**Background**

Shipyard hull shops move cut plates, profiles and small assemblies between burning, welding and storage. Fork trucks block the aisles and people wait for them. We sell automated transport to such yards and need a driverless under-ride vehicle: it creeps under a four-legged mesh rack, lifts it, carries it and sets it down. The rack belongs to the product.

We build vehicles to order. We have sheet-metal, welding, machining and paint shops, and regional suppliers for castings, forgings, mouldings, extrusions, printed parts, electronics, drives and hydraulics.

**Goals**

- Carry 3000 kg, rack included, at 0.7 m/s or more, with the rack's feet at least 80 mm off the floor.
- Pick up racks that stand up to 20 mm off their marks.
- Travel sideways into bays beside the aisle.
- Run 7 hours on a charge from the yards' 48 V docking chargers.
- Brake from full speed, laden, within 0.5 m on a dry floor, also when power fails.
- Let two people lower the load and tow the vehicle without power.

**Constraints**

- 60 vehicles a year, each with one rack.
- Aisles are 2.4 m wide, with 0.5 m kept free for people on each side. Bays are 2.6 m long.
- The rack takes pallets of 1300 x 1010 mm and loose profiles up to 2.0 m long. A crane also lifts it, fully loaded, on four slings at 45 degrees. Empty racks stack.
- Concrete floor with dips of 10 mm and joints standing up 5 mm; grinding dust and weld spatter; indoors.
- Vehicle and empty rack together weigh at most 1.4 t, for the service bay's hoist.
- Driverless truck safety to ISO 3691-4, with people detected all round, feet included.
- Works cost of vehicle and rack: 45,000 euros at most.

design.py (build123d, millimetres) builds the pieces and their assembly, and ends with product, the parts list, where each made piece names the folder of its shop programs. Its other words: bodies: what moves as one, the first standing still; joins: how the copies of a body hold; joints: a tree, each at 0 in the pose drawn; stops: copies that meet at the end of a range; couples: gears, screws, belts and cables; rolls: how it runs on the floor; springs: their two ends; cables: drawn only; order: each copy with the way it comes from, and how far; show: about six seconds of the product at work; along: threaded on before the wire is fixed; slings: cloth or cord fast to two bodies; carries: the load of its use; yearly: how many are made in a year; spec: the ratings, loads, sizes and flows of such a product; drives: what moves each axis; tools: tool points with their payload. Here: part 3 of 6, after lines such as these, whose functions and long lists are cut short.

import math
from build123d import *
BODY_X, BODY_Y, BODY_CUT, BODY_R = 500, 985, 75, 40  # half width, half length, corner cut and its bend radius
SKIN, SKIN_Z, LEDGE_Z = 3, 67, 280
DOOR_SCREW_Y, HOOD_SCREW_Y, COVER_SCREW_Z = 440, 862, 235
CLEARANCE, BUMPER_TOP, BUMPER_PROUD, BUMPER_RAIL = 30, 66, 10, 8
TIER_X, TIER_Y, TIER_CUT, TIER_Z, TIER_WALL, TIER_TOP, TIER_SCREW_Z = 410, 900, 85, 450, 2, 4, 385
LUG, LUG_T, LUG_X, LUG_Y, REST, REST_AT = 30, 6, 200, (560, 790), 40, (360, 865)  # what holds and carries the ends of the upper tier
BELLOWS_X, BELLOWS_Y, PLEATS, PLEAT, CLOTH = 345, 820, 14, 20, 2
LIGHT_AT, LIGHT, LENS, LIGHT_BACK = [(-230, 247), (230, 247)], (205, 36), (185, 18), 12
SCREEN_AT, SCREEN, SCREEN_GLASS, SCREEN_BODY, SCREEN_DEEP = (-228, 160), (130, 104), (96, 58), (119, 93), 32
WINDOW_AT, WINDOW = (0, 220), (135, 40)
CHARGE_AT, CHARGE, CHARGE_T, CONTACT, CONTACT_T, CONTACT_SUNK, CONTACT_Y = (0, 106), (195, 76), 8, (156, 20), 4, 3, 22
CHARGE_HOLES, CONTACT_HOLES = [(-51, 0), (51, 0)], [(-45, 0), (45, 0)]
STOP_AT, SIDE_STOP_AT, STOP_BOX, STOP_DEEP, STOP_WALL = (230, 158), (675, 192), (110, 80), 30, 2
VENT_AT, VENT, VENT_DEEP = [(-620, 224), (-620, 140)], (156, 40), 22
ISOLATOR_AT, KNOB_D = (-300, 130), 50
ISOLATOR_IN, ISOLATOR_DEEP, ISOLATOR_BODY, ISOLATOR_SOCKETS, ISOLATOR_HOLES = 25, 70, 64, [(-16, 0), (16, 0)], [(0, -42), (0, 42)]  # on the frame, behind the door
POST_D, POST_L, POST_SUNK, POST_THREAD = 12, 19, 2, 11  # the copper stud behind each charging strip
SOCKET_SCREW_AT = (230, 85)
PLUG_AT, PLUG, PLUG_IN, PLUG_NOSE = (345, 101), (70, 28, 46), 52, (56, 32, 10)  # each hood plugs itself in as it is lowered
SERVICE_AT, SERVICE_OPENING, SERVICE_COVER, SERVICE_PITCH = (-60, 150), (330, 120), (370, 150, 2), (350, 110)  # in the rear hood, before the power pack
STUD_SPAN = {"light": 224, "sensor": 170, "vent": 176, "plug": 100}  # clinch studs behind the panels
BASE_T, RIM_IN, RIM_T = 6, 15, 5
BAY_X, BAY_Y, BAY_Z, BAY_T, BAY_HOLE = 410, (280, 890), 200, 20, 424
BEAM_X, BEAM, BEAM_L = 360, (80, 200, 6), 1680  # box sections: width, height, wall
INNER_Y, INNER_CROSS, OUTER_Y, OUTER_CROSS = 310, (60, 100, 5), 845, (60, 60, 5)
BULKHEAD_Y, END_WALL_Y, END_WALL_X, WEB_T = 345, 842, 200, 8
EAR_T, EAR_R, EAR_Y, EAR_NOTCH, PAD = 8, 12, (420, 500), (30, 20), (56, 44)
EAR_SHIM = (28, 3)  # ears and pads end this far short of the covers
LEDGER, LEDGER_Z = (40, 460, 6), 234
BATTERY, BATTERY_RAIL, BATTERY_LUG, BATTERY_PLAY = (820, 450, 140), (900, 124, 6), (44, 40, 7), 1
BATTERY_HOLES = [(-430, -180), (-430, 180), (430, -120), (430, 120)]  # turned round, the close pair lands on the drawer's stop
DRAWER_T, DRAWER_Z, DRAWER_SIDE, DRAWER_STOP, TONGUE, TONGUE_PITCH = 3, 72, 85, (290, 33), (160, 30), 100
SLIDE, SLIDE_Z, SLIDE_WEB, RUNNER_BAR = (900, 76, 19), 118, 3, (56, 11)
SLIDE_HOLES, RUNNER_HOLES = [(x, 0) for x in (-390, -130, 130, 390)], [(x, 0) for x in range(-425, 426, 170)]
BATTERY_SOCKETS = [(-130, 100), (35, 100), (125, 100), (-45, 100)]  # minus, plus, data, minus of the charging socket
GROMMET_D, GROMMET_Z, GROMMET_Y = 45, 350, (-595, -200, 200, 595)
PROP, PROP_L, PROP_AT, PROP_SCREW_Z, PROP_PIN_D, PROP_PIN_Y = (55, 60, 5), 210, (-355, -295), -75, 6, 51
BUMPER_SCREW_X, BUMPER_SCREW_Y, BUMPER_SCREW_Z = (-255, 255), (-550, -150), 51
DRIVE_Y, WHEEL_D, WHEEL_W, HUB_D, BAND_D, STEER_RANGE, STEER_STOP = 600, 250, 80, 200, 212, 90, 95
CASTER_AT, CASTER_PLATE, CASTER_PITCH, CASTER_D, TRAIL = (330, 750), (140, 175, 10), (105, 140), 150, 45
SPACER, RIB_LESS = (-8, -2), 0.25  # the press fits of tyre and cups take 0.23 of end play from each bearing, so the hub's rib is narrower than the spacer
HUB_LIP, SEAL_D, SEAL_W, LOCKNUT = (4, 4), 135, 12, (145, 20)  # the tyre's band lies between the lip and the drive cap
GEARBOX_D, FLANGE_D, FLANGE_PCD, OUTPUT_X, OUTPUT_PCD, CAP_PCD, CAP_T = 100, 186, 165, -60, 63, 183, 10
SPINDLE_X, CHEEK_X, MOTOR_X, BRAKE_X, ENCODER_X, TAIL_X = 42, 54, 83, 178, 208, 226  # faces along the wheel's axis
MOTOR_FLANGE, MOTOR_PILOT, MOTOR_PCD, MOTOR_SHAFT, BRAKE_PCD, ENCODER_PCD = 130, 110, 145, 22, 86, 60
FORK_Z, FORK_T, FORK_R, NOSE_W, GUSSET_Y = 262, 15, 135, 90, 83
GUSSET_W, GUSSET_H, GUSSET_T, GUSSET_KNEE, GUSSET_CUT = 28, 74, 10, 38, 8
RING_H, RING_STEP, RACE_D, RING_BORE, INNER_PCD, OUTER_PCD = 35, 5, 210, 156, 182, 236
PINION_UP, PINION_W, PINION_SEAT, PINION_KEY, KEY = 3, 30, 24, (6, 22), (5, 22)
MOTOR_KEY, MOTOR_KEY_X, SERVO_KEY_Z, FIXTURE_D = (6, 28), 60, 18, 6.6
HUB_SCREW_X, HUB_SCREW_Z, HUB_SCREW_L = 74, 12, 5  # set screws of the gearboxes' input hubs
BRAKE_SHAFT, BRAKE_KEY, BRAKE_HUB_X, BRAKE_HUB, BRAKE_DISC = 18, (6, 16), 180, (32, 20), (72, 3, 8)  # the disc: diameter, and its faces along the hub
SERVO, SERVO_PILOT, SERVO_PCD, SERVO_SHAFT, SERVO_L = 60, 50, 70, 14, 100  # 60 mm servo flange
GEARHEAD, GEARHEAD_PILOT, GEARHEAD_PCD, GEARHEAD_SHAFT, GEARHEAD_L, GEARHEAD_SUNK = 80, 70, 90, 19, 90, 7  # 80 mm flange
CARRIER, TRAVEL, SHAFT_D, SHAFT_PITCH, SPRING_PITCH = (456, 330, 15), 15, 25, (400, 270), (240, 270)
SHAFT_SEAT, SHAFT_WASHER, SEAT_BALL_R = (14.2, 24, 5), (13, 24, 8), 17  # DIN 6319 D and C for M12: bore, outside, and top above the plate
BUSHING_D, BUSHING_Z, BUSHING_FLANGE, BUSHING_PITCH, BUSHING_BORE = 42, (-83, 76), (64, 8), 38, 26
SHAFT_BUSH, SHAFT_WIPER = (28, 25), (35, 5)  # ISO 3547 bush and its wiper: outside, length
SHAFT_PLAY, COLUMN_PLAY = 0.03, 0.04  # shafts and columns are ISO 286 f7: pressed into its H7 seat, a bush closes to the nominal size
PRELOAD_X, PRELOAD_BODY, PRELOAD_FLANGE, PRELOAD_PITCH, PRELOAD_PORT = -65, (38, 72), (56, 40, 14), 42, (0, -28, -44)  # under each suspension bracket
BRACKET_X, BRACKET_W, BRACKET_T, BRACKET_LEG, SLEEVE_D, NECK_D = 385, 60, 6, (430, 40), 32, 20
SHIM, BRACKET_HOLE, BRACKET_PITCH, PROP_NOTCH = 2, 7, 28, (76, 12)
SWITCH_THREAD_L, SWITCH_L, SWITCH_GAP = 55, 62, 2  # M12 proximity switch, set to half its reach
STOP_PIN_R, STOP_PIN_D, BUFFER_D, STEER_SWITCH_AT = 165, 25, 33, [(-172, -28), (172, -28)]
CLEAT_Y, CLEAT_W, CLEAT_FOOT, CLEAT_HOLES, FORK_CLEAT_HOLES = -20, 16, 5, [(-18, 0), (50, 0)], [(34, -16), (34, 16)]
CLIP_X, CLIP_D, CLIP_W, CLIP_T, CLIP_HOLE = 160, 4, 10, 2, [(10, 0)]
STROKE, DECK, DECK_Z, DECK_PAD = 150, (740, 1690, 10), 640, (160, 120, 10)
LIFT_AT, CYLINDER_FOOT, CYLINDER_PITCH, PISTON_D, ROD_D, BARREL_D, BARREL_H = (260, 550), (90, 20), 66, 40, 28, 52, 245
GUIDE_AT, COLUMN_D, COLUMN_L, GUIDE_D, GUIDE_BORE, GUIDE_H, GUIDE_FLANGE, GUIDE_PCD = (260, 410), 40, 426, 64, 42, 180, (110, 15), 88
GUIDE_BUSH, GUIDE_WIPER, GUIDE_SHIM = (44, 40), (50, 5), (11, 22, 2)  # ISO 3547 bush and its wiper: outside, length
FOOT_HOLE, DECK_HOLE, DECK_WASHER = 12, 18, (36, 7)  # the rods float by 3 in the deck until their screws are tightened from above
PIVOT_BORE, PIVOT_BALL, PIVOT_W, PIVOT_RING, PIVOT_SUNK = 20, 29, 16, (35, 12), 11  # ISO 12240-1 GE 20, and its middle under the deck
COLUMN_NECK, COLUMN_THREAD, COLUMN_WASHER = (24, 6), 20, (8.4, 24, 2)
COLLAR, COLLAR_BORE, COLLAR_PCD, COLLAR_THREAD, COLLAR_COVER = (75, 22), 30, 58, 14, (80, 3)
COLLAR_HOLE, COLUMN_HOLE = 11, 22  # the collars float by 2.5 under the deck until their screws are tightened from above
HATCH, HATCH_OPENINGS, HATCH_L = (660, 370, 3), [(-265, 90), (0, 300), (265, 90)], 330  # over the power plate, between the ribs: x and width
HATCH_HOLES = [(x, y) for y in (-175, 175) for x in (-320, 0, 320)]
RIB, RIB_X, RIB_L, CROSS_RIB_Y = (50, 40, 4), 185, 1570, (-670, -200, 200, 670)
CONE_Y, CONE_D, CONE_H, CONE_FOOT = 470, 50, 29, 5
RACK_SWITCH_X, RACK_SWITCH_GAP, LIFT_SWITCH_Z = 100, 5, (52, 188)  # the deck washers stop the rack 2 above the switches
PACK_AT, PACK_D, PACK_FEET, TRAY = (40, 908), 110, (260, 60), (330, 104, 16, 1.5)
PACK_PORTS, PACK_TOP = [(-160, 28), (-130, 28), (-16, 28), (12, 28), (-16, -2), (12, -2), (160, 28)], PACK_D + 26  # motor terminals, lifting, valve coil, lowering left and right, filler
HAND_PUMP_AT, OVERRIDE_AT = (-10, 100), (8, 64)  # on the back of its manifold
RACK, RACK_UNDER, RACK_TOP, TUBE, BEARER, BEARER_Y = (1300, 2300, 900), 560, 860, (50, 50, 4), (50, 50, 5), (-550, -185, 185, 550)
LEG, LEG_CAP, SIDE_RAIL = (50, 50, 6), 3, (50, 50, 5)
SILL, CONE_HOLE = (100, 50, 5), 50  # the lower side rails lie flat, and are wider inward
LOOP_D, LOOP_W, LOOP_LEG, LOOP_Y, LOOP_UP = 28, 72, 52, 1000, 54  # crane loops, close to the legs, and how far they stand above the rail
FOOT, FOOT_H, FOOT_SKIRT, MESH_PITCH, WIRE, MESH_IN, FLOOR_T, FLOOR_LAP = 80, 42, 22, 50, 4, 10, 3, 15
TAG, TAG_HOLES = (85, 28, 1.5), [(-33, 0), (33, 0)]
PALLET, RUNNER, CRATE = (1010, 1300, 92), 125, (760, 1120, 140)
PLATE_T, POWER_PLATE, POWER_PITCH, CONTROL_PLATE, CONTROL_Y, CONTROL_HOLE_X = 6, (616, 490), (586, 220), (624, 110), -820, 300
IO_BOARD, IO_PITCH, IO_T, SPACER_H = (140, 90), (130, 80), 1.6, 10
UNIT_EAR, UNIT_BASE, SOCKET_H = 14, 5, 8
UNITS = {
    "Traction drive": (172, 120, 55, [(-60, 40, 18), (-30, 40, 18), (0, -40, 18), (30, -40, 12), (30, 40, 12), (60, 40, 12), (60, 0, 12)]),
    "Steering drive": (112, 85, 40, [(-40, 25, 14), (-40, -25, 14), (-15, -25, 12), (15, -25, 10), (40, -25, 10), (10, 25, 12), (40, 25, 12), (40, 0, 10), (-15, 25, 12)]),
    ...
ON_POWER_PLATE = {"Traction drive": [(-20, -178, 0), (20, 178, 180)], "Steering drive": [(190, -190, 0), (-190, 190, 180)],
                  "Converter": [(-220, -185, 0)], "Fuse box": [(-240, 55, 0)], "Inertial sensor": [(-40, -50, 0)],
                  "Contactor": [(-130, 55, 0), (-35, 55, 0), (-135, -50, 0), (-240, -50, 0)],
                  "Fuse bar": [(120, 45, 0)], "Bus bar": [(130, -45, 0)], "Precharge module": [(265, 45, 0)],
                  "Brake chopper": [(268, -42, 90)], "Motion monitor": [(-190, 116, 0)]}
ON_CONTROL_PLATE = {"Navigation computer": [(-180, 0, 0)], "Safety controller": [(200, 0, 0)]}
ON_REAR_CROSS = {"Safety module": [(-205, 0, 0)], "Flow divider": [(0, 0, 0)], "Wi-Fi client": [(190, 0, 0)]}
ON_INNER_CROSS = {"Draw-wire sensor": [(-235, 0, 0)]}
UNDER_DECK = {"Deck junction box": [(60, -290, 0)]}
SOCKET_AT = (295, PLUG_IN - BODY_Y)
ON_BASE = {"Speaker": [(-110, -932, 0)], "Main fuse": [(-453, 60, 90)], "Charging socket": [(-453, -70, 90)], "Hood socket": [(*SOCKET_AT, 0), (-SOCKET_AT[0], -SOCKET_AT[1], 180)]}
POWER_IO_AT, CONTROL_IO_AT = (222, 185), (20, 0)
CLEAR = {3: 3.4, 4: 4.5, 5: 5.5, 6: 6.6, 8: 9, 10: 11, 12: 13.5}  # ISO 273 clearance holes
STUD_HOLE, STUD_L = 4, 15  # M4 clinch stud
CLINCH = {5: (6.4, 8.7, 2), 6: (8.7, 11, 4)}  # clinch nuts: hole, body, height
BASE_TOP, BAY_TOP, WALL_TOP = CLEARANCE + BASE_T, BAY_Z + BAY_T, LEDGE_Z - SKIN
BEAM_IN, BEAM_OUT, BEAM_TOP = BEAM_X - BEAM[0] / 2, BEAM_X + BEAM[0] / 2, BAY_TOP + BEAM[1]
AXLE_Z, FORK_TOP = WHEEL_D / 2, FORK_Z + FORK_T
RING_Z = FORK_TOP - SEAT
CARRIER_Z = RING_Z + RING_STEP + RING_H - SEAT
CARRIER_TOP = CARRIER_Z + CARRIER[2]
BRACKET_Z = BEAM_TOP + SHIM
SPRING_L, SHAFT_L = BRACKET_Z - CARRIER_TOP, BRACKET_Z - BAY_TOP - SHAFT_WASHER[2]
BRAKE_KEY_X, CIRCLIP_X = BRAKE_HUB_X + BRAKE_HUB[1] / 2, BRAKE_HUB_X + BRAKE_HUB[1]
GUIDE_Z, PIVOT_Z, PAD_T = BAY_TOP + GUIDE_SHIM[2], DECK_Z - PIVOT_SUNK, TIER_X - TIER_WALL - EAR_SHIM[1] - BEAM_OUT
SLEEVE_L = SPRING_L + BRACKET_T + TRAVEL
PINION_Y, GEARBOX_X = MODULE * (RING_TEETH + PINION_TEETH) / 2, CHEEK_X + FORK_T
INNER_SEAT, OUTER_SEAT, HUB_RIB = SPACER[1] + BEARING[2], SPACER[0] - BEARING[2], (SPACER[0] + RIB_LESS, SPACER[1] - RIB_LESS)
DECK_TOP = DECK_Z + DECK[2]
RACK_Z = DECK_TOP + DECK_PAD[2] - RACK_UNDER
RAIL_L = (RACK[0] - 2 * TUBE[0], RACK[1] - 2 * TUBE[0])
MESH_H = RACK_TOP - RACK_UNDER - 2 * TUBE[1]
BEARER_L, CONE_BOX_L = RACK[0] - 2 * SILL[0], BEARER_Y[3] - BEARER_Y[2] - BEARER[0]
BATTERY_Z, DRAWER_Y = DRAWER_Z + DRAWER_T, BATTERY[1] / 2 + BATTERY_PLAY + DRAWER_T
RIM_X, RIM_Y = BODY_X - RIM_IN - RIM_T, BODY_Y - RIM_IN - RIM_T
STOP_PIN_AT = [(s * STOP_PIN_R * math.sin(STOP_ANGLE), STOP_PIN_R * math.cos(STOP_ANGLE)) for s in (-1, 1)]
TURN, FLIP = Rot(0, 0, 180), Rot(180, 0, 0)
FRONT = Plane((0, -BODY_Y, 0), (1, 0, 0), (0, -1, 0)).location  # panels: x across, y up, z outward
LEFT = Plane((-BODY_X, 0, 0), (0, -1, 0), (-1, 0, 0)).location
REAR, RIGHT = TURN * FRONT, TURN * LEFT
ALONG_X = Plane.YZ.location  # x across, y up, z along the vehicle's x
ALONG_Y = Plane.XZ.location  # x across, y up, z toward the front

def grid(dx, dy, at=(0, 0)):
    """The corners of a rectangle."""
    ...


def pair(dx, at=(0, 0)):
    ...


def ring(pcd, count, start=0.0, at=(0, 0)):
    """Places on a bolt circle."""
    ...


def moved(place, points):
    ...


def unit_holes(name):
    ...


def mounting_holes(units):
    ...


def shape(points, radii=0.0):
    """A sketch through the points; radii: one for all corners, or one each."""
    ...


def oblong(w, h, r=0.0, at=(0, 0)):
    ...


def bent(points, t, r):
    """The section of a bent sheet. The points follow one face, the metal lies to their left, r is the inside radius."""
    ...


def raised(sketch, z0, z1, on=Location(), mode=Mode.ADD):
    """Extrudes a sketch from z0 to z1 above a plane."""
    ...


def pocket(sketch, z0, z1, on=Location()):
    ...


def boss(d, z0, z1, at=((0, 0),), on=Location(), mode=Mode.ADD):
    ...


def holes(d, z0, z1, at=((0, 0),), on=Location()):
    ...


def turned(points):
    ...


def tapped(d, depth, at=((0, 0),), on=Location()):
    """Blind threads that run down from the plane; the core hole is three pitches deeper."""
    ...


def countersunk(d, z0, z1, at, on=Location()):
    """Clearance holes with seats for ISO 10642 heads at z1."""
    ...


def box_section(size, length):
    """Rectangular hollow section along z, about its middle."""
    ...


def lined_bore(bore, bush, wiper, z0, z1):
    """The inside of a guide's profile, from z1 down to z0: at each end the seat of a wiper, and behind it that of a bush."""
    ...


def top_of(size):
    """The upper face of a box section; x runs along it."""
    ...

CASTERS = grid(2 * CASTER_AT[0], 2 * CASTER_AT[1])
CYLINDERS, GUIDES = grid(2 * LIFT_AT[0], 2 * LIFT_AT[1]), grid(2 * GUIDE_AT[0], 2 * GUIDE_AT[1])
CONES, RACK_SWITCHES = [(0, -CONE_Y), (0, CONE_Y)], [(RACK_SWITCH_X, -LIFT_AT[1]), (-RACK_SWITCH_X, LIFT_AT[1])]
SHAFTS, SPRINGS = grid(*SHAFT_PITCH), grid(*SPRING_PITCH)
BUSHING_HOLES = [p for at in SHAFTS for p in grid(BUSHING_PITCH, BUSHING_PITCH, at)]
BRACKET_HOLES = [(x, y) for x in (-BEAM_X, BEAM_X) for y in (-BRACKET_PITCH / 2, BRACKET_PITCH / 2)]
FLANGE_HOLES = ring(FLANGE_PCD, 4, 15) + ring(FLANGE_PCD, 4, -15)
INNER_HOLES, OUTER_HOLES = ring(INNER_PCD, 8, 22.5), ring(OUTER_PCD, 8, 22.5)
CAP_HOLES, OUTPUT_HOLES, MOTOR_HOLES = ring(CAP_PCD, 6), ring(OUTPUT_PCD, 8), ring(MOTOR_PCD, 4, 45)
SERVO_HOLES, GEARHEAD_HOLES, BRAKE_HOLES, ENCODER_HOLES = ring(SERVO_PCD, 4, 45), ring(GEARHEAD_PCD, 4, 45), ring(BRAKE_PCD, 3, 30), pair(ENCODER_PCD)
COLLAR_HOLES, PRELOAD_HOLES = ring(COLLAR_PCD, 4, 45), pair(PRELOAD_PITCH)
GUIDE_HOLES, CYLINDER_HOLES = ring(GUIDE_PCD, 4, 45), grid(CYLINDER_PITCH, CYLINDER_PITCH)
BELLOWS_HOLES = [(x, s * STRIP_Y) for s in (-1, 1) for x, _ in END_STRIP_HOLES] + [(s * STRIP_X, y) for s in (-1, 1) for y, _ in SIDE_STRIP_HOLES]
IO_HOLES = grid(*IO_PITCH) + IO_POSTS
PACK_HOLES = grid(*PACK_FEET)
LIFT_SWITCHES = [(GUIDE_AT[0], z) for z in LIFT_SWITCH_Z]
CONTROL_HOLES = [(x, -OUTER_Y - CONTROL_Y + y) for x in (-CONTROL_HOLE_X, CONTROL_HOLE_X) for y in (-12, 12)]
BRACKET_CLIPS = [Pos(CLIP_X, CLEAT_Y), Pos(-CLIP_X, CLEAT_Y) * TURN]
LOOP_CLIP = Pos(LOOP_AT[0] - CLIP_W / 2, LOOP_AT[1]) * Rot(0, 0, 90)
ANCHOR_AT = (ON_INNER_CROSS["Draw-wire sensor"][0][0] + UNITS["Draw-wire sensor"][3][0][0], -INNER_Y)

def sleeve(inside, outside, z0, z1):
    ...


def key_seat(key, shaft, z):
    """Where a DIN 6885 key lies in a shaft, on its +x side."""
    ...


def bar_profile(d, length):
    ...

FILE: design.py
def make_proximity_switch():
    """M12 x 1; its face is at z = 0."""
    with BuildPart() as p:
        boss(12, 0, SWITCH_THREAD_L)
        boss(10, SWITCH_THREAD_L, SWITCH_L)
    return p.part


# ---------------------------------------------------------------- casters; z = 0 is the floor
def make_caster_plate():
    with BuildPart() as p:
        raised(oblong(*CASTER_PLATE[:2], 12), BAY_Z - CASTER_PLATE[2], BAY_Z)
        boss(110, BAY_Z - 24, BAY_Z - CASTER_PLATE[2])
        boss(40, BAY_Z - 36, BAY_Z - 24)
        holes(CLEAR[12], 0, BAY_Z, grid(*CASTER_PITCH))
    return p.part


def make_caster_fork():
    r, top = CASTER_D / 2, BAY_Z - 24
    with BuildPart() as p:
        boss(110, top - 16, top)
        raised(shape([(-40, top - 14), (TRAIL - 22, r - 26), (TRAIL + 26, r - 26), (52, top - 14)], [0, 20, 20, 0]), -7.5, 7.5, ALONG_X)
        holes(40.06, top - 13, top)
        holes(25.06, -8, 8, [(TRAIL, r)], ALONG_X)
    return p.part


def make_caster_wheels():
    with BuildPart() as p:
        for s in (-1, 1):
            revolve((Plane.XZ * shape([(0, 8 * s), (CASTER_D / 2, 8 * s), (CASTER_D / 2, 43 * s), (60, 43 * s), (57, 37 * s), (25, 37 * s), (22, 43 * s), (0, 43 * s)], [0, 4, 4, 0, 0, 0, 0, 0])).faces(), Axis.Z)
        boss(25, -8, 8)
    return p.part


# ---------------------------------------------------------------- lift
PISTON_Z = (CYLINDER_FOOT[1] + 5, CYLINDER_FOOT[1] + 35)  # lowered
VALVE_PORTS, VALVE_TOP, FEED_TUBE = [(0, -62), (0, -102), (0, -142)], 75, (0, -33)  # G1/4 nipples, with room for a spanner: lift, and the lowering line in and on
LOAD_PORT = (0, 36, CYLINDER_FOOT[1] + 14)  # G1/8, to the piston side behind the holding valve


def make_lift_cylinder():
    """Barrel, foot, valve block, and the tube to the rod side. Pressure in the lowering line opens the holding valve.
    At the top the piston uncovers a bypass to the rod side, so that the oil under it never bears more than the load.
    The load port holds a one-way restrictor: the oil of a rising wheel comes in freely through its 3 mm seat, and goes out through its 1 mm orifice,
    which damps the wheel's return and slows the deck if the pipe breaks."""
    side, t = CYLINDER_FOOT
    with BuildPart() as p:
        raised(oblong(side, side, 8), 0, t)
        boss(BARREL_D, t, BARREL_H)
        raised(oblong(36, 134, 3, (0, -90)), t, VALVE_TOP - SOCKET_H)
        boss(18, t, VALVE_TOP, VALVE_PORTS)
        boss(14, t, LOAD_PORT[2], [LOAD_PORT[:2]])
        boss(10, t, BARREL_H - 25, [FEED_TUBE])
        raised(oblong(16, 18, 2, (0, FEED_TUBE[1] + 1)), BARREL_H - 36, BARREL_H - 18)
        holes(PISTON_D, PISTON_Z[0], PISTON_Z[1] + STROKE)
        holes(ROD_D + 0.06, PISTON_Z[1], BARREL_H)
        holes(FOOT_HOLE, 0, t, CYLINDER_HOLES)
    return p.part


def make_lift_rod():
    """Piston, rod and tilting saddle."""
    top = DECK_Z - BAY_TOP
    with BuildPart() as p:
        boss(PISTON_D - 0.06, PISTON_Z[0] + STROKE, PISTON_Z[1] + STROKE)
        boss(ROD_D, PISTON_Z[1] + STROKE, top)
        boss(50, top - 15, top)
        holes(12, top - 26, top)
    return p.part


def guide_profile():
    d, t = GUIDE_FLANGE
    return [(d / 2 - 0.5, 0), (d / 2, 0.5), (d / 2, t - 1), (d / 2 - 1, t), (GUIDE_D / 2, t), (GUIDE_D / 2, GUIDE_H - 1), (GUIDE_D / 2 - 1, GUIDE_H),
            *lined_bore(GUIDE_BORE, GUIDE_BUSH, GUIDE_WIPER, 0, GUIDE_H)]


def make_guide_housing():
    """Holds two bushes 130 apart, with 4 MPa on the upper one in a laden skid. Its four shims are peeled until the column stands upright within 0.1 in 400."""
    with BuildPart() as p:
        turned(guide_profile())
        holes(FOOT_HOLE, 0, GUIDE_FLANGE[1], GUIDE_HOLES)
    return p.part


def column_profile():
    """Its spigot ends 0.5 inside the spherical bearing."""
    r, neck, spigot, step, top = (COLUMN_D - COLUMN_PLAY) / 2, COLUMN_NECK[0] / 2, (PIVOT_BORE - 0.02) / 2, COLUMN_L - COLUMN_NECK[1], COLUMN_L + PIVOT_W - 0.5
    return [(0, 0), (r - 1, 0), (r, 1), (r, step - 2), (r - 1, step), (neck, step), (neck, COLUMN_L), (spigot, COLUMN_L), (spigot, top - 1), (spigot - 1, top), (0, top)]


def make_guide_column():
    with BuildPart() as p:
        turned(column_profile())
        tapped(8, COLUMN_THREAD, on=Pos(0, 0, COLUMN_L + PIVOT_W - 0.5))
    return p.part


def collar_profile():
    """z = 0 is the deck's underside."""
    r, h, seat, floor = COLLAR[0] / 2, COLLAR[1], PIVOT_RING[0] / 2, -PIVOT_SUNK - PIVOT_RING[1] / 2
    return [(COLLAR_BORE / 2, -h), (r - 1, -h), (r, 1 - h), (r, -0.5), (r - 0.5, 0), (seat + 0.5, 0), (seat, -1), (seat, floor), (COLLAR_BORE / 2, floor)]


def make_column_collar():
    """Holds the spherical bearing on a column's top: the deck may tilt as the cylinders run out of step, and the columns take only side loads."""
    with BuildPart() as p:
        turned(collar_profile())
        tapped(6, COLLAR_THREAD, COLLAR_HOLES)
    return p.part


def make_pivot_ring():
    r, half = (PIVOT_RING[0] + 0.03) / 2, PIVOT_RING[1] / 2
    with BuildPart() as p:
        turned(bar_profile(2 * r, 2 * half))
        with Locations((0, 0, half)):
            Sphere(PIVOT_BALL / 2, mode=Mode.SUBTRACT)
    return p.part


def make_pivot_ball():
    with BuildPart() as p:
        Sphere((PIVOT_BALL - 0.06) / 2)
        boss(PIVOT_BALL + 2, -PIVOT_W / 2, PIVOT_W / 2, mode=Mode.INTERSECT)
        holes(PIVOT_BORE, -PIVOT_W / 2, PIVOT_W / 2)
    return p.part


def make_collar_cover():
    """Closes the deck over a column, and bridges the wide holes under the collar's screws."""
    with BuildPart() as p:
        boss(COLLAR_COVER[0], 0, COLLAR_COVER[1])
        holes(CLEAR[6], 0, COLLAR_COVER[1], COLLAR_HOLES)
    return p.part


def make_deck_plate():
    t = DECK[2]
    with BuildPart() as p:
        raised(oblong(*DECK[:2], 10), 0, t)
        for x, width in HATCH_OPENINGS:
            pocket(oblong(width, HATCH_L, 15, (x, 0)), 0, t)
        holes(DECK_HOLE, 0, t, CYLINDERS)
        holes(COLUMN_HOLE, 0, t, GUIDES)
        holes(COLLAR_HOLE, 0, t, [h for at in GUIDES for h in moved(Pos(*at), COLLAR_HOLES)])
        holes(CLEAR[10], 0, t, CONES)
        holes(12, 0, t, RACK_SWITCHES)
        holes(CLEAR[5], 0, t, BELLOWS_HOLES)
        holes(4, 0, t, HATCH_HOLES + [(x, -y) for x, y in mounting_holes(UNDER_DECK)] + [ANCHOR_AT])
    return p.part


def make_deck_hatch():
    """Opens fuses, contactors and drives with the deck down."""
    with BuildPart() as p:
        raised(oblong(*HATCH[:2], 8), 0, HATCH[2])
        countersunk(4, 0, HATCH[2], HATCH_HOLES)
    return p.part


def deck_washer_profile():
    """With the seat of an ISO 10642 M12 head."""
    (d, t), bore, head = DECK_WASHER, CLEAR[12] / 2, 2.24 * 12 / 2
    return [(bore, 0), (d / 2, 0), (d / 2, t - 0.5), (d / 2 - 0.5, t), (head, t), (bore, t - head + bore)]


def make_deck_washer():
    with BuildPart() as p:
        turned(deck_washer_profile())
    return p.part


def tube(size, length):
    with BuildPart() as p:
        box_section(size, length)
    return p.part


def make_deck_rib():
    return tube(RIB, RIB_L)


def make_deck_cross_rib():
    return tube(RIB, 2 * RIB_X - RIB[0])


def make_deck_pad():
    with BuildPart() as p:
        raised(oblong(*DECK_PAD[:2], 10), 0, DECK_PAD[2])
        holes(DECK_WASHER[0] + 8, 0, DECK_PAD[2])
    return p.part


def cone_profile():
    """Pointed, at 45 degrees: it catches a rack 23 aside and cannot wedge. Seated, the rack has 5 of play each way."""
    return [(0, 0), (CONE_D / 2, 0), (CONE_D / 2, CONE_FOOT), (CONE_D / 2 - CONE_H + CONE_FOOT, CONE_H), (0, CONE_H)]


def make_centring_cone():
    with BuildPart() as p:
        turned(cone_profile())
        tapped(10, 12, on=FLIP)
    return p.part


def make_power_pack():
    """Motor, manifold with pump and valves, and tank, on four rubber feet. Hand pump and valve override face the service cover."""
    axis = Pos(0, 0, PACK_D / 2 + 18) * ALONG_X
    with BuildPart() as p:
        boss(PACK_D - 4, -195, -30, on=axis)
        raised(oblong(PACK_D, PACK_D, 6), -30, 25, axis)
        boss(PACK_D, 25, 200, on=axis)
        raised(oblong(PACK_FEET[0] + 30, PACK_FEET[1] + 28, 4), 17, 23)
        boss(25, 0, 17, PACK_HOLES)
        boss(18, 90, PACK_TOP, PACK_PORTS)
        boss(28, -PACK_D / 2 - 14, 0, [HAND_PUMP_AT], ALONG_Y)
        holes(16, -PACK_D / 2 - 14, 10 - PACK_D / 2, [HAND_PUMP_AT], ALONG_Y)
        boss(18, -PACK_D / 2 - 12, 0, [OVERRIDE_AT], ALONG_Y)
        holes(6, 0, 12, PACK_HOLES)
    return p.part


def make_drip_tray():
    """Its four corners are welded shut after bending; they are drawn open"""
    length, width, height, t = TRAY
    x, y = length / 2, width / 2
    with BuildPart() as p:
        raised(bent([(-x, height), (-x, 0), (x, 0), (x, height)], t, t), 2.5 * t - y, y - 2.5 * t, ALONG_Y)
        raised(bent([(-y, height), (-y, 0), (y, 0), (y, height)], t, t), 2.5 * t - x, x - 2.5 * t, ALONG_X)
        holes(CLEAR[6], 0, t, PACK_HOLES)
    return p.part

def make_grommet():
    with BuildPart() as p:
        r = GROMMET_D / 2
        turned([(r - 3, -BEAM[2] - 2), (r + 1.5, -BEAM[2] - 2), (r + 1.5, -BEAM[2]), (r, -BEAM[2]), (r, 0), (r + 4, 0), (r + 4, 2), (r - 3, 2)])
    return p.part


# ---------------------------------------------------------------- electrics
def make_battery():
    length, width, height = BATTERY
    with BuildPart() as p:
        raised(oblong(length, width, 8), 0, height)
        chamfer(p.edges().group_by(Axis.Z)[0], 4)
        for x, y in BATTERY_HOLES:
            raised(oblong(*BATTERY_LUG[:2], 4, (x - math.copysign(6, x), y)), 0, BATTERY_LUG[2])
        holes(8.5, 0, BATTERY_LUG[2], BATTERY_HOLES)
        boss(20, -length / 2 - SOCKET_H, 0, BATTERY_SOCKETS, ALONG_X)
        for y in (-110, 110):
            pocket(oblong(110, 30, 10, (y, height - 45)), length / 2 - 25, length / 2, ALONG_X)
    return p.part


def electrical_plate(size, fixings, units, board):
    with BuildPart() as p:
        raised(oblong(*size, 6), 0, PLATE_T)
        holes(CLEAR[6], 0, PLATE_T, fixings)  # wide for M5, to take up the frame's scatter
        holes(4, 0, PLATE_T, mounting_holes(units))
        holes(3, 0, PLATE_T, moved(Pos(*board), IO_HOLES))
    return p.part


def make_power_plate():
    return electrical_plate(POWER_PLATE, grid(*POWER_PITCH), ON_POWER_PLATE, POWER_IO_AT)


def make_control_plate():
    return electrical_plate(CONTROL_PLATE, CONTROL_HOLES, ON_CONTROL_PLATE, CONTROL_IO_AT)


def make_io_board():
    with BuildPart() as p:
        raised(oblong(*IO_BOARD, 3), 0, IO_T)
        holes(3.2, 0, IO_T, IO_HOLES)
    return p.part


def unit_case(name):
    """A bought unit: its case on a base with ears, and its sockets."""
    length, width, height, sockets = UNITS[name]
    raised(oblong(length + 2 * UNIT_EAR, width, 4), 0, UNIT_BASE)
    raised(oblong(length, width, 4), UNIT_BASE, height)
    chamfer(edges().group_by(Axis.Z)[-1], 1.5)
    for x, y, d in sockets:
        boss(d, height, height + SOCKET_H, [(x, y)])
    holes(CLEAR[4], 0, UNIT_BASE, unit_holes(name))


def make_unit(name):
    with BuildPart() as p:
        unit_case(name)
    return p.part


def make_charging_socket():
    """For a hand charger's plug, from above; it reaches the battery past every switch."""
    height = UNITS["Charging socket"][2]
    with BuildPart() as p:
        unit_case("Charging socket")
        pocket(oblong(20, 40, 3), height - 30, height)
    return p.part


def make_hood_socket():
    """Its mouth takes the hood's plug, and its post the screw that holds the hood's lower edge."""
    width, height = UNITS["Hood socket"][1:3]
    mouth, top = (PLUG_AT[0] - SOCKET_AT[0], 0), PLUG_AT[1] - PLUG[1] / 2 - BASE_TOP - 1
    post, skin = (SOCKET_SCREW_AT[0] - SOCKET_AT[0], SOCKET_SCREW_AT[1] - BASE_TOP), PLUG_IN - SKIN
    with BuildPart() as p:
        unit_case("Hood socket")
        raised(oblong(PLUG[0], PLUG[2] - 4, 4, mouth), height, top)
        pocket(oblong(PLUG_NOSE[0] + 0.6, PLUG_NOSE[1] + 0.6, 4, mouth), top - PLUG_NOSE[2], top)
        raised(oblong(16, 8, at=(post[0], 6 - width / 2)), height, post[1] + 8)
        boss(14, width / 2 - 2, skin, [post], ALONG_Y)
        holes(5, skin - 12, skin, [post], ALONG_Y)
    return p.part


# ---------------------------------------------------------------- rack
def make_rack_leg():
    return tube(LEG, RACK[2] - FOOT_H - LEG_CAP)


def make_leg_cap():
    with BuildPart() as p:
        raised(oblong(*LEG[:2], 2 * LEG[2]), 0, LEG_CAP)
    return p.part


def make_rack_foot():
    """A pressed stacking cup that fits over the leg of the rack below."""
    cup = lambda wall: [Pos(0, 0, z) * oblong(side - 2 * wall, side - 2 * wall, 8 - wall) for z, side in ((0, FOOT), (FOOT_SKIRT - wall / 2, FOOT - 2), (FOOT_H - wall, TUBE[0] + 4 + wall))]
    with BuildPart() as p:
        loft(cup(0), ruled=True)
        loft(cup(4), ruled=True, mode=Mode.SUBTRACT)
    return p.part


def lower_rail(size, length):
    """The tag's face is at +y."""
    with BuildPart() as p:
        box_section(size, length)
        holes(4, -size[2], 0, TAG_HOLES, top_of(size))
    return p.part


def make_lower_end_rail():
    return lower_rail(TUBE, RAIL_L[0])


def make_lower_side_rail():
    """It carries its half of the rated load at 140 MPa, without the mesh's help."""
    return lower_rail((SILL[1], SILL[0], SILL[2]), RAIL_L[1])


def make_upper_end_rail():
    return tube(TUBE, RAIL_L[0])


def make_upper_side_rail():
    """Under the crane it bears 205 MPa when two of the four slings carry the rated load, without the mesh's help and without the rack's twist; every wire of the mesh is welded to it."""
    return tube(SIDE_RAIL, RAIL_L[1])


def make_rack_bearer():
    return tube(BEARER, BEARER_L)


def make_cone_box():
    """Lies between two bearers and takes a centring cone, so that the bearers stay whole."""
    with BuildPart() as p:
        box_section(SILL, CONE_BOX_L)
        holes(CONE_HOLE, -SILL[2], 0, [(CONE_Y - sum(BEARER_Y[2:]) / 2, 0)], top_of(SILL))
    return p.part


def make_crane_loop():
    """y is up, from the middle of its bend. Its legs are welded all round. It bears 170 MPa when two of the four slings, at 45 degrees, carry the rated load, so twice that load leaves no set."""
    r = LOOP_W / 2
    with BuildPart() as p:
        with BuildLine() as path:
            Line((-r, -LOOP_LEG), (-r, 0))
            ThreePointArc((-r, 0), (0, r), (r, 0))
            Line((r, 0), (r, -LOOP_LEG))
        with BuildSketch(Plane((-r, -LOOP_LEG, 0), z_dir=(0, 1, 0))):
            Circle(LOOP_D / 2)
        sweep(path=path.wire())
    return p.part


def make_rack_floor():
    with BuildPart() as p:
        raised(oblong(RAIL_L[0] + 2 * FLOOR_LAP, RAIL_L[1] + 2 * FLOOR_LAP), 0, FLOOR_T)
        for at in grid(RAIL_L[0] + 2 * FLOOR_LAP, RAIL_L[1] + 2 * FLOOR_LAP):
            pocket(oblong(2 * FLOOR_LAP + 16, 2 * FLOOR_LAP + 16, 4, at), 0, FLOOR_T)
    return p.part


def make_mesh(length):
    """Welded wire mesh; x along it, y up, z outward."""
    with BuildPart() as p:
        boss(WIRE, -MESH_H, 0, [(x, 0) for x in range(MESH_PITCH - length // 2, length // 2, MESH_PITCH)], ALONG_Y)
        heights = [WIRE / 2, *range(MESH_PITCH, MESH_H, MESH_PITCH), MESH_H - WIRE / 2]
        boss(WIRE, -length / 2, length / 2, [(y, WIRE - 1) for y in heights], ALONG_X)
    return p.part


def make_rack_tag():
    with BuildPart() as p:
        raised(oblong(*TAG[:2], 6), 0, TAG[2])
        holes(CLEAR[4], 0, TAG[2], TAG_HOLES)
    return p.part


def make_pallet():
    width, length, height = PALLET
    with BuildPart() as p:
        for y in ((RUNNER - length) / 2, *BEARER_Y[1:3], (length - RUNNER) / 2):  # over the rack's bearers
            raised(oblong(width, RUNNER, at=(0, y)), 0, height - 18)
        for k in range(-3, 4):
            raised(oblong(130, length, at=(k * (width - 130) / 6, 0)), height - 18, height)
    return p.part


def make_crate():
    width, length, height = CRATE
    with BuildPart() as p:
        raised(oblong(width, length, 20), 0, height)
        pocket(oblong(width - 8, length - 8, 16), 4, height)
    return p.part


# ---------------------------------------------------------------- standard parts
CAP_HEAD = {3: (5.5, 2.5), 4: (7, 3), 5: (8.5, 4), 6: (10, 5), 8: (13, 6), 10: (16, 8), 12: (18, 10)}  # head, key
BUTTON_HEAD = {4: (7.6, 2.5), 5: (9.5, 3), 6: (10.5, 4), 8: (14, 5)}


def hexagon(flats):
    return shape(ring(flats / math.cos(math.pi / 6), 6))


def make_screw(name):
    standard, size = name.split()
    d, length = (float(v) for v in size.lstrip("M").split("x"))
    with BuildPart() as p:
        boss(d, -length, 0)
        if standard == "ISO4762":
            boss(CAP_HEAD[d][0], 0, d)
            pocket(hexagon(CAP_HEAD[d][1]), 0.45 * d, d)
        elif standard == "ISO7380":
            head, key = BUTTON_HEAD[d]
            turned([(0, 0), (head / 2, 0), (head / 2, 0.08 * d), (0.45 * head, 0.22 * d), (0.36 * d, 0.55 * d), (0, 0.55 * d)])
            pocket(hexagon(key), 0.22 * d, d)
        elif standard == "ISO10642":
            turned([(0, -0.62 * d), (d / 2, -0.62 * d), (1.12 * d, 0), (0, 0)])
            pocket(hexagon(round(0.62 * d * 2) / 2), -0.42 * d, 0)
        elif standard == "ISO4026":
            pocket(hexagon(d / 2), -0.55 * d, 0)
        elif standard == "TAPPING":
            boss(5.5, 0, 2.4)
    return p.part


def make_nut(d, flats, height, insert=0.0):
    """insert: the height of the collar that holds a nylon ring."""
    with BuildPart() as p:
        raised(hexagon(flats), 0, height)
        boss(flats - 0.5, 0, height + insert)
        holes(d, 0, height + insert)
    return p.part


def make_washer(bore, outside, thickness):
    return sleeve(bore, outside, 0, thickness)


def make_prop_screw():
    with BuildPart() as p:  # DIN 316 M8 x 10
        boss(8, -10, 0)
        turned([(0, 0), (8, 0), (6, 10), (0, 10)])
        raised(shape([(-6, 2), (6, 2), (19, 12), (15, 20), (4, 10), (-4, 10), (-15, 20), (-19, 12)], [0, 0, 3, 3, 0, 0, 3, 3]), -1.5, 1.5, ALONG_Y)
    return p.part


def make_clinch_nut(d):
    hole, body, height = CLINCH[d]
    with BuildPart() as p:
        turned([(d / 2, -0.9), (hole / 2, -0.9), (hole / 2, 0), (body / 2, 0), (body / 2, height), (d / 2, height)])
    return p.part


def make_stud():
    with BuildPart() as p:
        boss(STUD_HOLE, 0, STUD_L)
    return p.part


def make_spacer():
    with BuildPart() as p:
        raised(hexagon(5.5), 0, SPACER_H)
        boss(3, -5, 0)
        holes(3, SPACER_H - 7, SPACER_H)
    return p.part


# ---------------------------------------------------------------- places of the copies; the front ones come first
def both(*places):
    """Each place, and its twin in the half that is turned round."""
    return [half * place for half in (Location(), TURN) for place in places]


def spots(places, points=((0, 0),), z=0.0, turn=Location()):
    places = places if isinstance(places, list) else [places]
    return [place * Pos(x, y, z) * turn for place in places for x, y in points]


HERE = Location()
DRIVES = both(Pos(0, -DRIVE_Y))
AXLES = spots(DRIVES, z=AXLE_Z, turn=ALONG_X)
GEARHEADS = spots(DRIVES, [(0, PINION_Y)], FORK_Z)
SERVOS = spots(GEARHEADS, z=-GEARHEAD_L)
LIGHTS = spots([FRONT, REAR], LIGHT_AT)
STOPS = both(FRONT * Pos(*STOP_AT), LEFT * Pos(*SIDE_STOP_AT))
VENTS = spots(LEFT, VENT_AT)
SCREEN_ON, WINDOW_ON, CHARGE_ON, ISOLATOR_ON = FRONT * Pos(*SCREEN_AT), FRONT * Pos(*WINDOW_AT), FRONT * Pos(*CHARGE_AT), LEFT * Pos(*ISOLATOR_AT)
CONTACTS = spots(CHARGE_ON, [(0, CONTACT_Y), (0, -CONTACT_Y)], CHARGE_T - CONTACT_SUNK)
BRACKETS = [drive * half * Pos(0, SHAFT_PITCH[1] / 2, BRACKET_Z) for drive in DRIVES for half in (HERE, TURN)]
CLEATS = spots(BRACKETS[::2], [(0, CLEAT_Y)], BRACKET_T)
CLIPS = [bracket * Pos(0, 0, BRACKET_T) * clip for bracket in BRACKETS[::2] for clip in BRACKET_CLIPS] + [Pos(0, 0, BAY_TOP + INNER_CROSS[1]) * LOOP_CLIP]
TERMINALS = spots(CONTACTS, z=POST_SUNK - POST_L, turn=FLIP)  # the ends of the charging studs
CONTACT_FIXINGS = spots(CONTACTS, CONTACT_HOLES)
PLUGS, SERVICE_ON = both(FRONT * Pos(*PLUG_AT)), REAR * Pos(*SERVICE_AT)
SLIDES, PROPS = both(Pos(0, DRAWER_Y + SLIDE[2], SLIDE_Z) * ALONG_Y), both(Pos(*PROP_AT, BASE_TOP))
BUSHINGS, HOUSINGS, PRELOADS = spots(DRIVES, SHAFTS, CARRIER_TOP), spots(HERE, GUIDES, GUIDE_Z), spots(BRACKETS, [(PRELOAD_X, 0)])
BUSHING_ENDS = [at * end for at in BUSHINGS for end in (Pos(0, 0, BUSHING_Z[0]) * FLIP, Pos(0, 0, BUSHING_Z[1]))]
HOUSING_ENDS = [at * end for at in HOUSINGS for end in (FLIP, Pos(0, 0, GUIDE_H))]
BLOCK_BACK, NUT_H, WASHER_M6 = CONTACT_SUNK - CHARGE_T, 4.7, (6.4, 12, 1.6)
POWER_FACE, CONTROL_FACE = Pos(0, 0, LEDGER_Z + LEDGER[2] + PLATE_T), Pos(0, CONTROL_Y, BAY_TOP + OUTER_CROSS[1] + PLATE_T)
BOARDS = [POWER_FACE * Pos(*POWER_IO_AT), CONTROL_FACE * Pos(*CONTROL_IO_AT)]
FACES = {"Power": (POWER_FACE, ON_POWER_PLATE), "Control": (CONTROL_FACE, ON_CONTROL_PLATE),
         "Rear": (Pos(0, OUTER_Y, BAY_TOP + OUTER_CROSS[1]), ON_REAR_CROSS), "Inner": (Pos(0, -INNER_Y, BAY_TOP + INNER_CROSS[1]), ON_INNER_CROSS),
         "Base": (Pos(0, 0, BASE_TOP), ON_BASE), "Deck": (Pos(0, 0, DECK_Z) * FLIP, UNDER_DECK)}
STUDS = {"Hood": spots(LIGHTS[:2], pair(STUD_SPAN["light"])) + spots(WINDOW_ON, pair(STUD_SPAN["sensor"])) + spots(PLUGS[0], pair(STUD_SPAN["plug"])),
         "Rear": spots(LIGHTS[2:], pair(STUD_SPAN["light"])) + spots(VENTS, pair(STUD_SPAN["vent"])) + spots(PLUGS[1], pair(STUD_SPAN["plug"]))}
STRIP_FACES = [Pos(0, 0, TIER_Z + CLOTH), Pos(0, 0, DECK_Z - CLOTH) * FLIP]
LEGS = grid(RACK[0] - TUBE[0], RACK[1] - TUBE[0])
RACK_ENDS = both(Pos(0, -RACK[1] / 2, RACK_Z) * ALONG_Y)  # x across, y up from the feet, z outward
RACK_SIDES = both(Pos(-RACK[0] / 2, 0, RACK_Z) * Rot(0, 0, -90) * ALONG_Y)
RAIL_LOW, RAIL_HIGH = RACK_UNDER + TUBE[1] / 2, RACK_TOP - TUBE[1] / 2
RACK_FLOOR_Z = RACK_Z + RACK_UNDER + TUBE[1]
STEER_SWITCHES = spots(DRIVES, STEER_SWITCH_AT, FORK_TOP + PINION_UP + PINION_W + SWITCH_GAP)
LIFT_SWITCHES_ON = spots(Pos(0, COLUMN_D / 2 + SWITCH_GAP - GUIDE_AT[1]) * ALONG_Y, LIFT_SWITCHES, turn=FLIP)

PLACES = {
    "Base plate": [Pos(0, 0, CLEARANCE)],
    "End rim": both(Pos(0, 0, BASE_TOP)),
    "Side rim": both(Pos(RIM_X, 0, BUMPER_SCREW_Z) * ALONG_X),
    "Bulkhead": both(Pos(0, -BULKHEAD_Y) * ALONG_Y),
    "End wall": both(Pos(0, -END_WALL_Y, (BASE_TOP + BAY_Z) / 2) * ALONG_Y),
    "Battery rail": SLIDES,
    "Isolator plate": spots(ISOLATOR_ON, z=-ISOLATOR_IN),
    "Bay plate": spots(DRIVES, z=BAY_Z),
    "Side beam": both(Pos(BEAM_X, 0, BAY_TOP + BEAM[1] / 2) * ALONG_Y),
    "Inner cross member": both(Pos(0, -INNER_Y, BAY_TOP + INNER_CROSS[1] / 2) * ALONG_X),
    "Front cross member": [Pos(0, -OUTER_Y, BAY_TOP + OUTER_CROSS[1] / 2) * ALONG_X],
    "Rear cross member": [Pos(0, OUTER_Y, BAY_TOP + OUTER_CROSS[1] / 2) * ALONG_X],
    "Door ear": both(*[Pos(BEAM_OUT, s * sum(EAR_Y) / 2, WALL_TOP) * ALONG_Y for s in (-1, 1)]),
    "Corner ear": both(Pos(BAY_X, -HOOD_SCREW_Y, COVER_SCREW_Z) * FLIP, Pos(BAY_X, HOOD_SCREW_Y, COVER_SCREW_Z)),
    "Housing pad": both(*spots(Pos(BEAM_OUT, 0) * ALONG_X, pair(2 * DOOR_SCREW_Y, (0, TIER_SCREW_Z)))),
    "Ear shim": spots([LEFT, RIGHT], pair(2 * HOOD_SCREW_Y, (0, COVER_SCREW_Z)) + pair(2 * DOOR_SCREW_Y, (0, COVER_SCREW_Z)), -SKIN - EAR_SHIM[1])
                + spots([LEFT, RIGHT], pair(2 * DOOR_SCREW_Y, (0, TIER_SCREW_Z)), BEAM_OUT + PAD_T - BODY_X),
    "Tier rest": spots(HERE, grid(2 * REST_AT[0], 2 * REST_AT[1]), (BAY_TOP + WALL_TOP) / 2, ALONG_Y),
    "Ledger": both(Pos(BEAM_IN - LEDGER[0] / 2, 0, LEDGER_Z)),
    "Grommet": both(*spots(Pos(BEAM_IN, 0) * ALONG_X, [(y, GROMMET_Z) for y in GROMMET_Y], turn=FLIP)),
    "Service prop": spots(PROPS, turn=ALONG_X),
    "Prop pin": spots(PROPS, [(0, -PROP[0] / 2)], PROP_PIN_Y, ALONG_Y),
    "Prop screw": spots(PROPS, [(PROP_SCREW_Z, 0)], PROP[2]),
    # Casters
    "Caster plate": spots(HERE, CASTERS),
    "Caster fork": spots(HERE, CASTERS),
    "Caster wheels": spots(spots(HERE, CASTERS), [(0, TRAIL)], CASTER_D / 2, ALONG_X),
    "Caster screw": spots(spots(HERE, CASTERS), grid(*CASTER_PITCH), BAY_Z - CASTER_PLATE[2], FLIP),
    # Drive units
    "Fork top": spots(DRIVES, z=FORK_Z),
    "Fork cheek": spots(AXLES, z=CHEEK_X),
    "Fork gusset": spots(DRIVES, [(GEARBOX_X, s * GUSSET_Y + GUSSET_T / 2) for s in (-1, 1)], FORK_Z, ALONG_Y),
    "Fork cleat": spots(DRIVES, z=FORK_TOP),
    "Fork cleat screw": spots(DRIVES, FORK_CLEAT_HOLES, FORK_TOP + CLEAT_FOOT),
    "Wheel spindle": AXLES, "Bearing spacer": AXLES, "Wheel hub": AXLES, "Tyre band": AXLES, "Tyre": AXLES, "Drive cap": AXLES,
    **{name: [axle * seat for axle in AXLES for seat in (Pos(0, 0, between[1]), Pos(0, 0, between[0]) * FLIP)] for name, between in (("Bearing cone", SPACER), ("Bearing cup", HUB_RIB))},
    "Hub seal": spots(AXLES, z=INNER_SEAT + 1),
    "Locknut": spots(AXLES, z=OUTER_SEAT - LOCKNUT[1]),
    "Wheel gearbox": AXLES, "Gearbox output": AXLES, "Gearbox input": AXLES,
    "Traction motor stator": AXLES, "Traction motor rotor": AXLES, "Wheel brake": AXLES, "Wheel encoder": AXLES,
    "Gearbox screw": spots(AXLES, FLANGE_HOLES, MOTOR_X),
    "Cap screw": spots(AXLES, CAP_HOLES, OUTPUT_X - CAP_T, FLIP),
    "Output screw": spots(AXLES, OUTPUT_HOLES, OUTPUT_X - CAP_T, FLIP),
    "Motor screw": spots(AXLES, MOTOR_HOLES, MOTOR_X + 12),
    "Brake screw": spots(AXLES, BRAKE_HOLES, BRAKE_X + 12),
    "Encoder screw": spots(AXLES, ENCODER_HOLES, ENCODER_X + 3),
    "Steering gearhead": GEARHEADS, "Gearhead output": GEARHEADS, "Gearhead input": GEARHEADS,
    "Steering motor stator": SERVOS, "Steering motor rotor": SERVOS, "Steering encoder": SERVOS,
    "Gearhead screw": spots(GEARHEADS, GEARHEAD_HOLES, FORK_T - GEARHEAD_SUNK),
    "Servo screw": spots(SERVOS, SERVO_HOLES, -8, FLIP),
    "Steering pinion": spots(GEARHEADS, z=FORK_T + PINION_UP),
    "Pinion key": spots(GEARHEADS, turn=key_seat(PINION_KEY, GEARHEAD_SHAFT, FORK_T + PINION_UP + PINION_SEAT / 2)),
    "Servo key": spots(SERVOS, turn=key_seat(KEY, SERVO_SHAFT, SERVO_KEY_Z)),
    "Motor key": spots(AXLES, turn=key_seat(MOTOR_KEY, MOTOR_SHAFT, MOTOR_KEY_X)),
    "Brake key": spots(AXLES, turn=key_seat(BRAKE_KEY, BRAKE_SHAFT, BRAKE_KEY_X)),
    "Brake hub": spots(AXLES, z=BRAKE_HUB_X),
    "Brake circlip": spots(AXLES, z=CIRCLIP_X),
    "Motor set screw": spots([axle * ALONG_Y for axle in AXLES], [(0, HUB_SCREW_X)], MOTOR_SHAFT / 2 + HUB_SCREW_L),
    "Servo set screw": spots([servo * TURN * ALONG_Y for servo in SERVOS], [(0, HUB_SCREW_Z)], SERVO_SHAFT / 2 + HUB_SCREW_L),
    "Pinion washer": spots(GEARHEADS, z=FORK_T + PINION_UP + PINION_SEAT),
    "Pinion screw": spots(GEARHEADS, z=FORK_T + PINION_UP + PINION_SEAT + 2),
    "Slewing ring inner": spots(DRIVES, z=RING_Z),
    "Slewing ring gear": spots(DRIVES, z=RING_Z + RING_STEP),
    "Inner ring screw": spots(DRIVES, INNER_HOLES, RING_Z + RING_H - 13),
    "Outer ring screw": spots(DRIVES, OUTER_HOLES, CARRIER_TOP),
    # Suspension
    "Carrier": spots(DRIVES, z=CARRIER_Z),
    "Slide bushing": BUSHINGS,
    "Shaft bush": spots(BUSHING_ENDS, z=-SHAFT_WIPER[1]),
    "Shaft wiper": BUSHING_ENDS,
    "Bushing screw": spots(DRIVES, BUSHING_HOLES, CARRIER_TOP + BUSHING_FLANGE[1]),
    "Steering stop": spots(DRIVES, STOP_PIN_AT, FORK_Z),
    "Stop buffer": spots(DRIVES, STOP_PIN_AT, FORK_Z),
    "Stop pin screw": spots(DRIVES, STOP_PIN_AT, CARRIER_TOP),
    "Steering limit switch": STEER_SWITCHES,
    "Steering switch nut": spots(DRIVES, STEER_SWITCH_AT, CARRIER_TOP),
    "Shaft seat": spots(DRIVES, SHAFTS, BAY_TOP),
    "Shaft washer": spots(DRIVES, SHAFTS, BAY_TOP),
    "Suspension shaft": spots(DRIVES, SHAFTS, BAY_TOP + SHAFT_WASHER[2]),
    "Shaft foot screw": spots(DRIVES, SHAFTS, BAY_Z, FLIP),
    "Shaft top screw": spots(DRIVES, SHAFTS, BRACKET_Z + BRACKET_T),
    "Spring sleeve": spots(DRIVES, SPRINGS, CARRIER_TOP),
    "Suspension spring": spots(DRIVES, SPRINGS, CARRIER_TOP),
    "Spring washer": spots(DRIVES, SPRINGS, CARRIER_TOP + SLEEVE_L),
    "Spring bolt": spots(DRIVES, SPRINGS, CARRIER_TOP + SLEEVE_L + 3),
    "Suspension bracket": BRACKETS,
    "Bracket shim": spots(BRACKETS, pair(2 * BEAM_X), -SHIM),
    "Bracket screw": spots(BRACKETS, BRACKET_HOLES, BRACKET_T),
    "Preload cylinder": PRELOADS,
    "Preload plunger": spots(PRELOADS, z=-SPRING_L),
    "Preload screw": spots(PRELOADS, PRELOAD_HOLES, BRACKET_T),
    "Bracket cleat": CLEATS,
    "Bracket cleat screw": spots(CLEATS, CLEAT_HOLES, CLEAT_FOOT),
    "Cable clip": CLIPS,
    "Clip screw": spots(CLIPS, CLIP_HOLE, CLIP_T),
    # Lift and deck
    "Lift cylinder": both(*spots(HERE, CYLINDERS[:2], BAY_TOP)),
    "Cylinder screw": spots(spots(HERE, CYLINDERS), CYLINDER_HOLES, BAY_TOP + CYLINDER_FOOT[1]),
    "Guide shim": spots(HOUSINGS, GUIDE_HOLES, -GUIDE_SHIM[2]),
    "Guide housing": HOUSINGS,
    "Guide bush": spots(HOUSING_ENDS, z=-GUIDE_WIPER[1]),
    "Guide wiper": HOUSING_ENDS,
    "Guide screw": spots(HOUSINGS, GUIDE_HOLES, GUIDE_FLANGE[1]),
    "Guide column": spots(HERE, GUIDES, PIVOT_Z - PIVOT_W / 2 - COLUMN_L),
    "Column collar": spots(HERE, GUIDES, DECK_Z),
    "Pivot ring": spots(HERE, GUIDES, PIVOT_Z - PIVOT_RING[1] / 2),
    "Pivot ball": spots(HERE, GUIDES, PIVOT_Z),
    "Column washer": spots(HERE, GUIDES, PIVOT_Z + PIVOT_W / 2),
    "Column screw": spots(HERE, GUIDES, PIVOT_Z + PIVOT_W / 2 + COLUMN_WASHER[2]),
    "Collar cover": spots(HERE, GUIDES, DECK_TOP),
    "Collar screw": spots(spots(HERE, GUIDES), COLLAR_HOLES, DECK_TOP + COLLAR_COVER[1]),
    "Deck washer": spots(HERE, CYLINDERS, DECK_TOP),
    "Rod screw": spots(HERE, CYLINDERS, DECK_TOP + DECK_WASHER[1]),
    "Deck plate": [Pos(0, 0, DECK_Z)],

    "Deck hatch": [Pos(0, 0, DECK_TOP)],
    "Hatch screw": spots(HERE, HATCH_HOLES, DECK_TOP + HATCH[2]),
    "Deck rib": spots(HERE, pair(2 * RIB_X), DECK_Z - RIB[1] / 2, ALONG_Y),
    "Deck cross rib": spots(HERE, [(0, y) for y in CROSS_RIB_Y], DECK_Z - RIB[1] / 2, ALONG_X),
    "Deck pad": spots(HERE, CYLINDERS, DECK_TOP),
    "Centring cone": spots(HERE, CONES, DECK_TOP),
    "Cone screw": spots(HERE, CONES, DECK_Z, FLIP),
    "Rack switch": spots(HERE, RACK_SWITCHES, DECK_TOP + DECK_PAD[2] - RACK_SWITCH_GAP, FLIP),
    "Rack switch nut": spots(HERE, RACK_SWITCHES, DECK_Z, FLIP),
    "Wire anchor": spots(HERE, [ANCHOR_AT], DECK_Z, FLIP),
    "Lift limit switch": LIFT_SWITCHES_ON,
    "Lift switch nut": spots(Pos(0, -BULKHEAD_Y) * ALONG_Y, LIFT_SWITCHES, turn=FLIP),
    "Drip tray": [Pos(*PACK_AT, BASE_TOP)],
    "Power pack": [Pos(*PACK_AT, BASE_TOP + TRAY[3])],
    "Pack screw": spots(Pos(*PACK_AT), PACK_HOLES, CLEARANCE, FLIP),
    # Electrics
    "Battery": [Pos(0, 0, BATTERY_Z)],
    "Battery washer": spots(HERE, BATTERY_HOLES, BATTERY_Z + BATTERY_LUG[2]),
    "Battery screw": spots(HERE, BATTERY_HOLES, BATTERY_Z + BATTERY_LUG[2] + WASHER_M6[2]),
    "Battery slide": SLIDES, "Slide runner": SLIDES,
    "Slide screw": spots(SLIDES, SLIDE_HOLES, SLIDE_WEB),
    "Battery drawer": [Pos(0, 0, DRAWER_Z)],
    "Drawer nut": spots(HERE, BATTERY_HOLES, DRAWER_Z, FLIP),
    "Runner screw": spots(SLIDES, RUNNER_HOLES, SLIDE[2] + DRAWER_T),
    "Tongue screw": spots(ALONG_X, pair(TONGUE_PITCH, (0, BUMPER_SCREW_Z)), RIM_X + RIM_T + DRAWER_T),
    "Power plate": spots(POWER_FACE, z=-PLATE_T),
    "Control plate": spots(CONTROL_FACE, z=-PLATE_T),
    "Plate screw": spots(POWER_FACE, grid(*POWER_PITCH)) + spots(CONTROL_FACE, CONTROL_HOLES),
    **{name: [face * Pos(x, y) * Rot(0, 0, turn) for x, y, turn in at] for face, units in FACES.values() for name, at in units.items()},
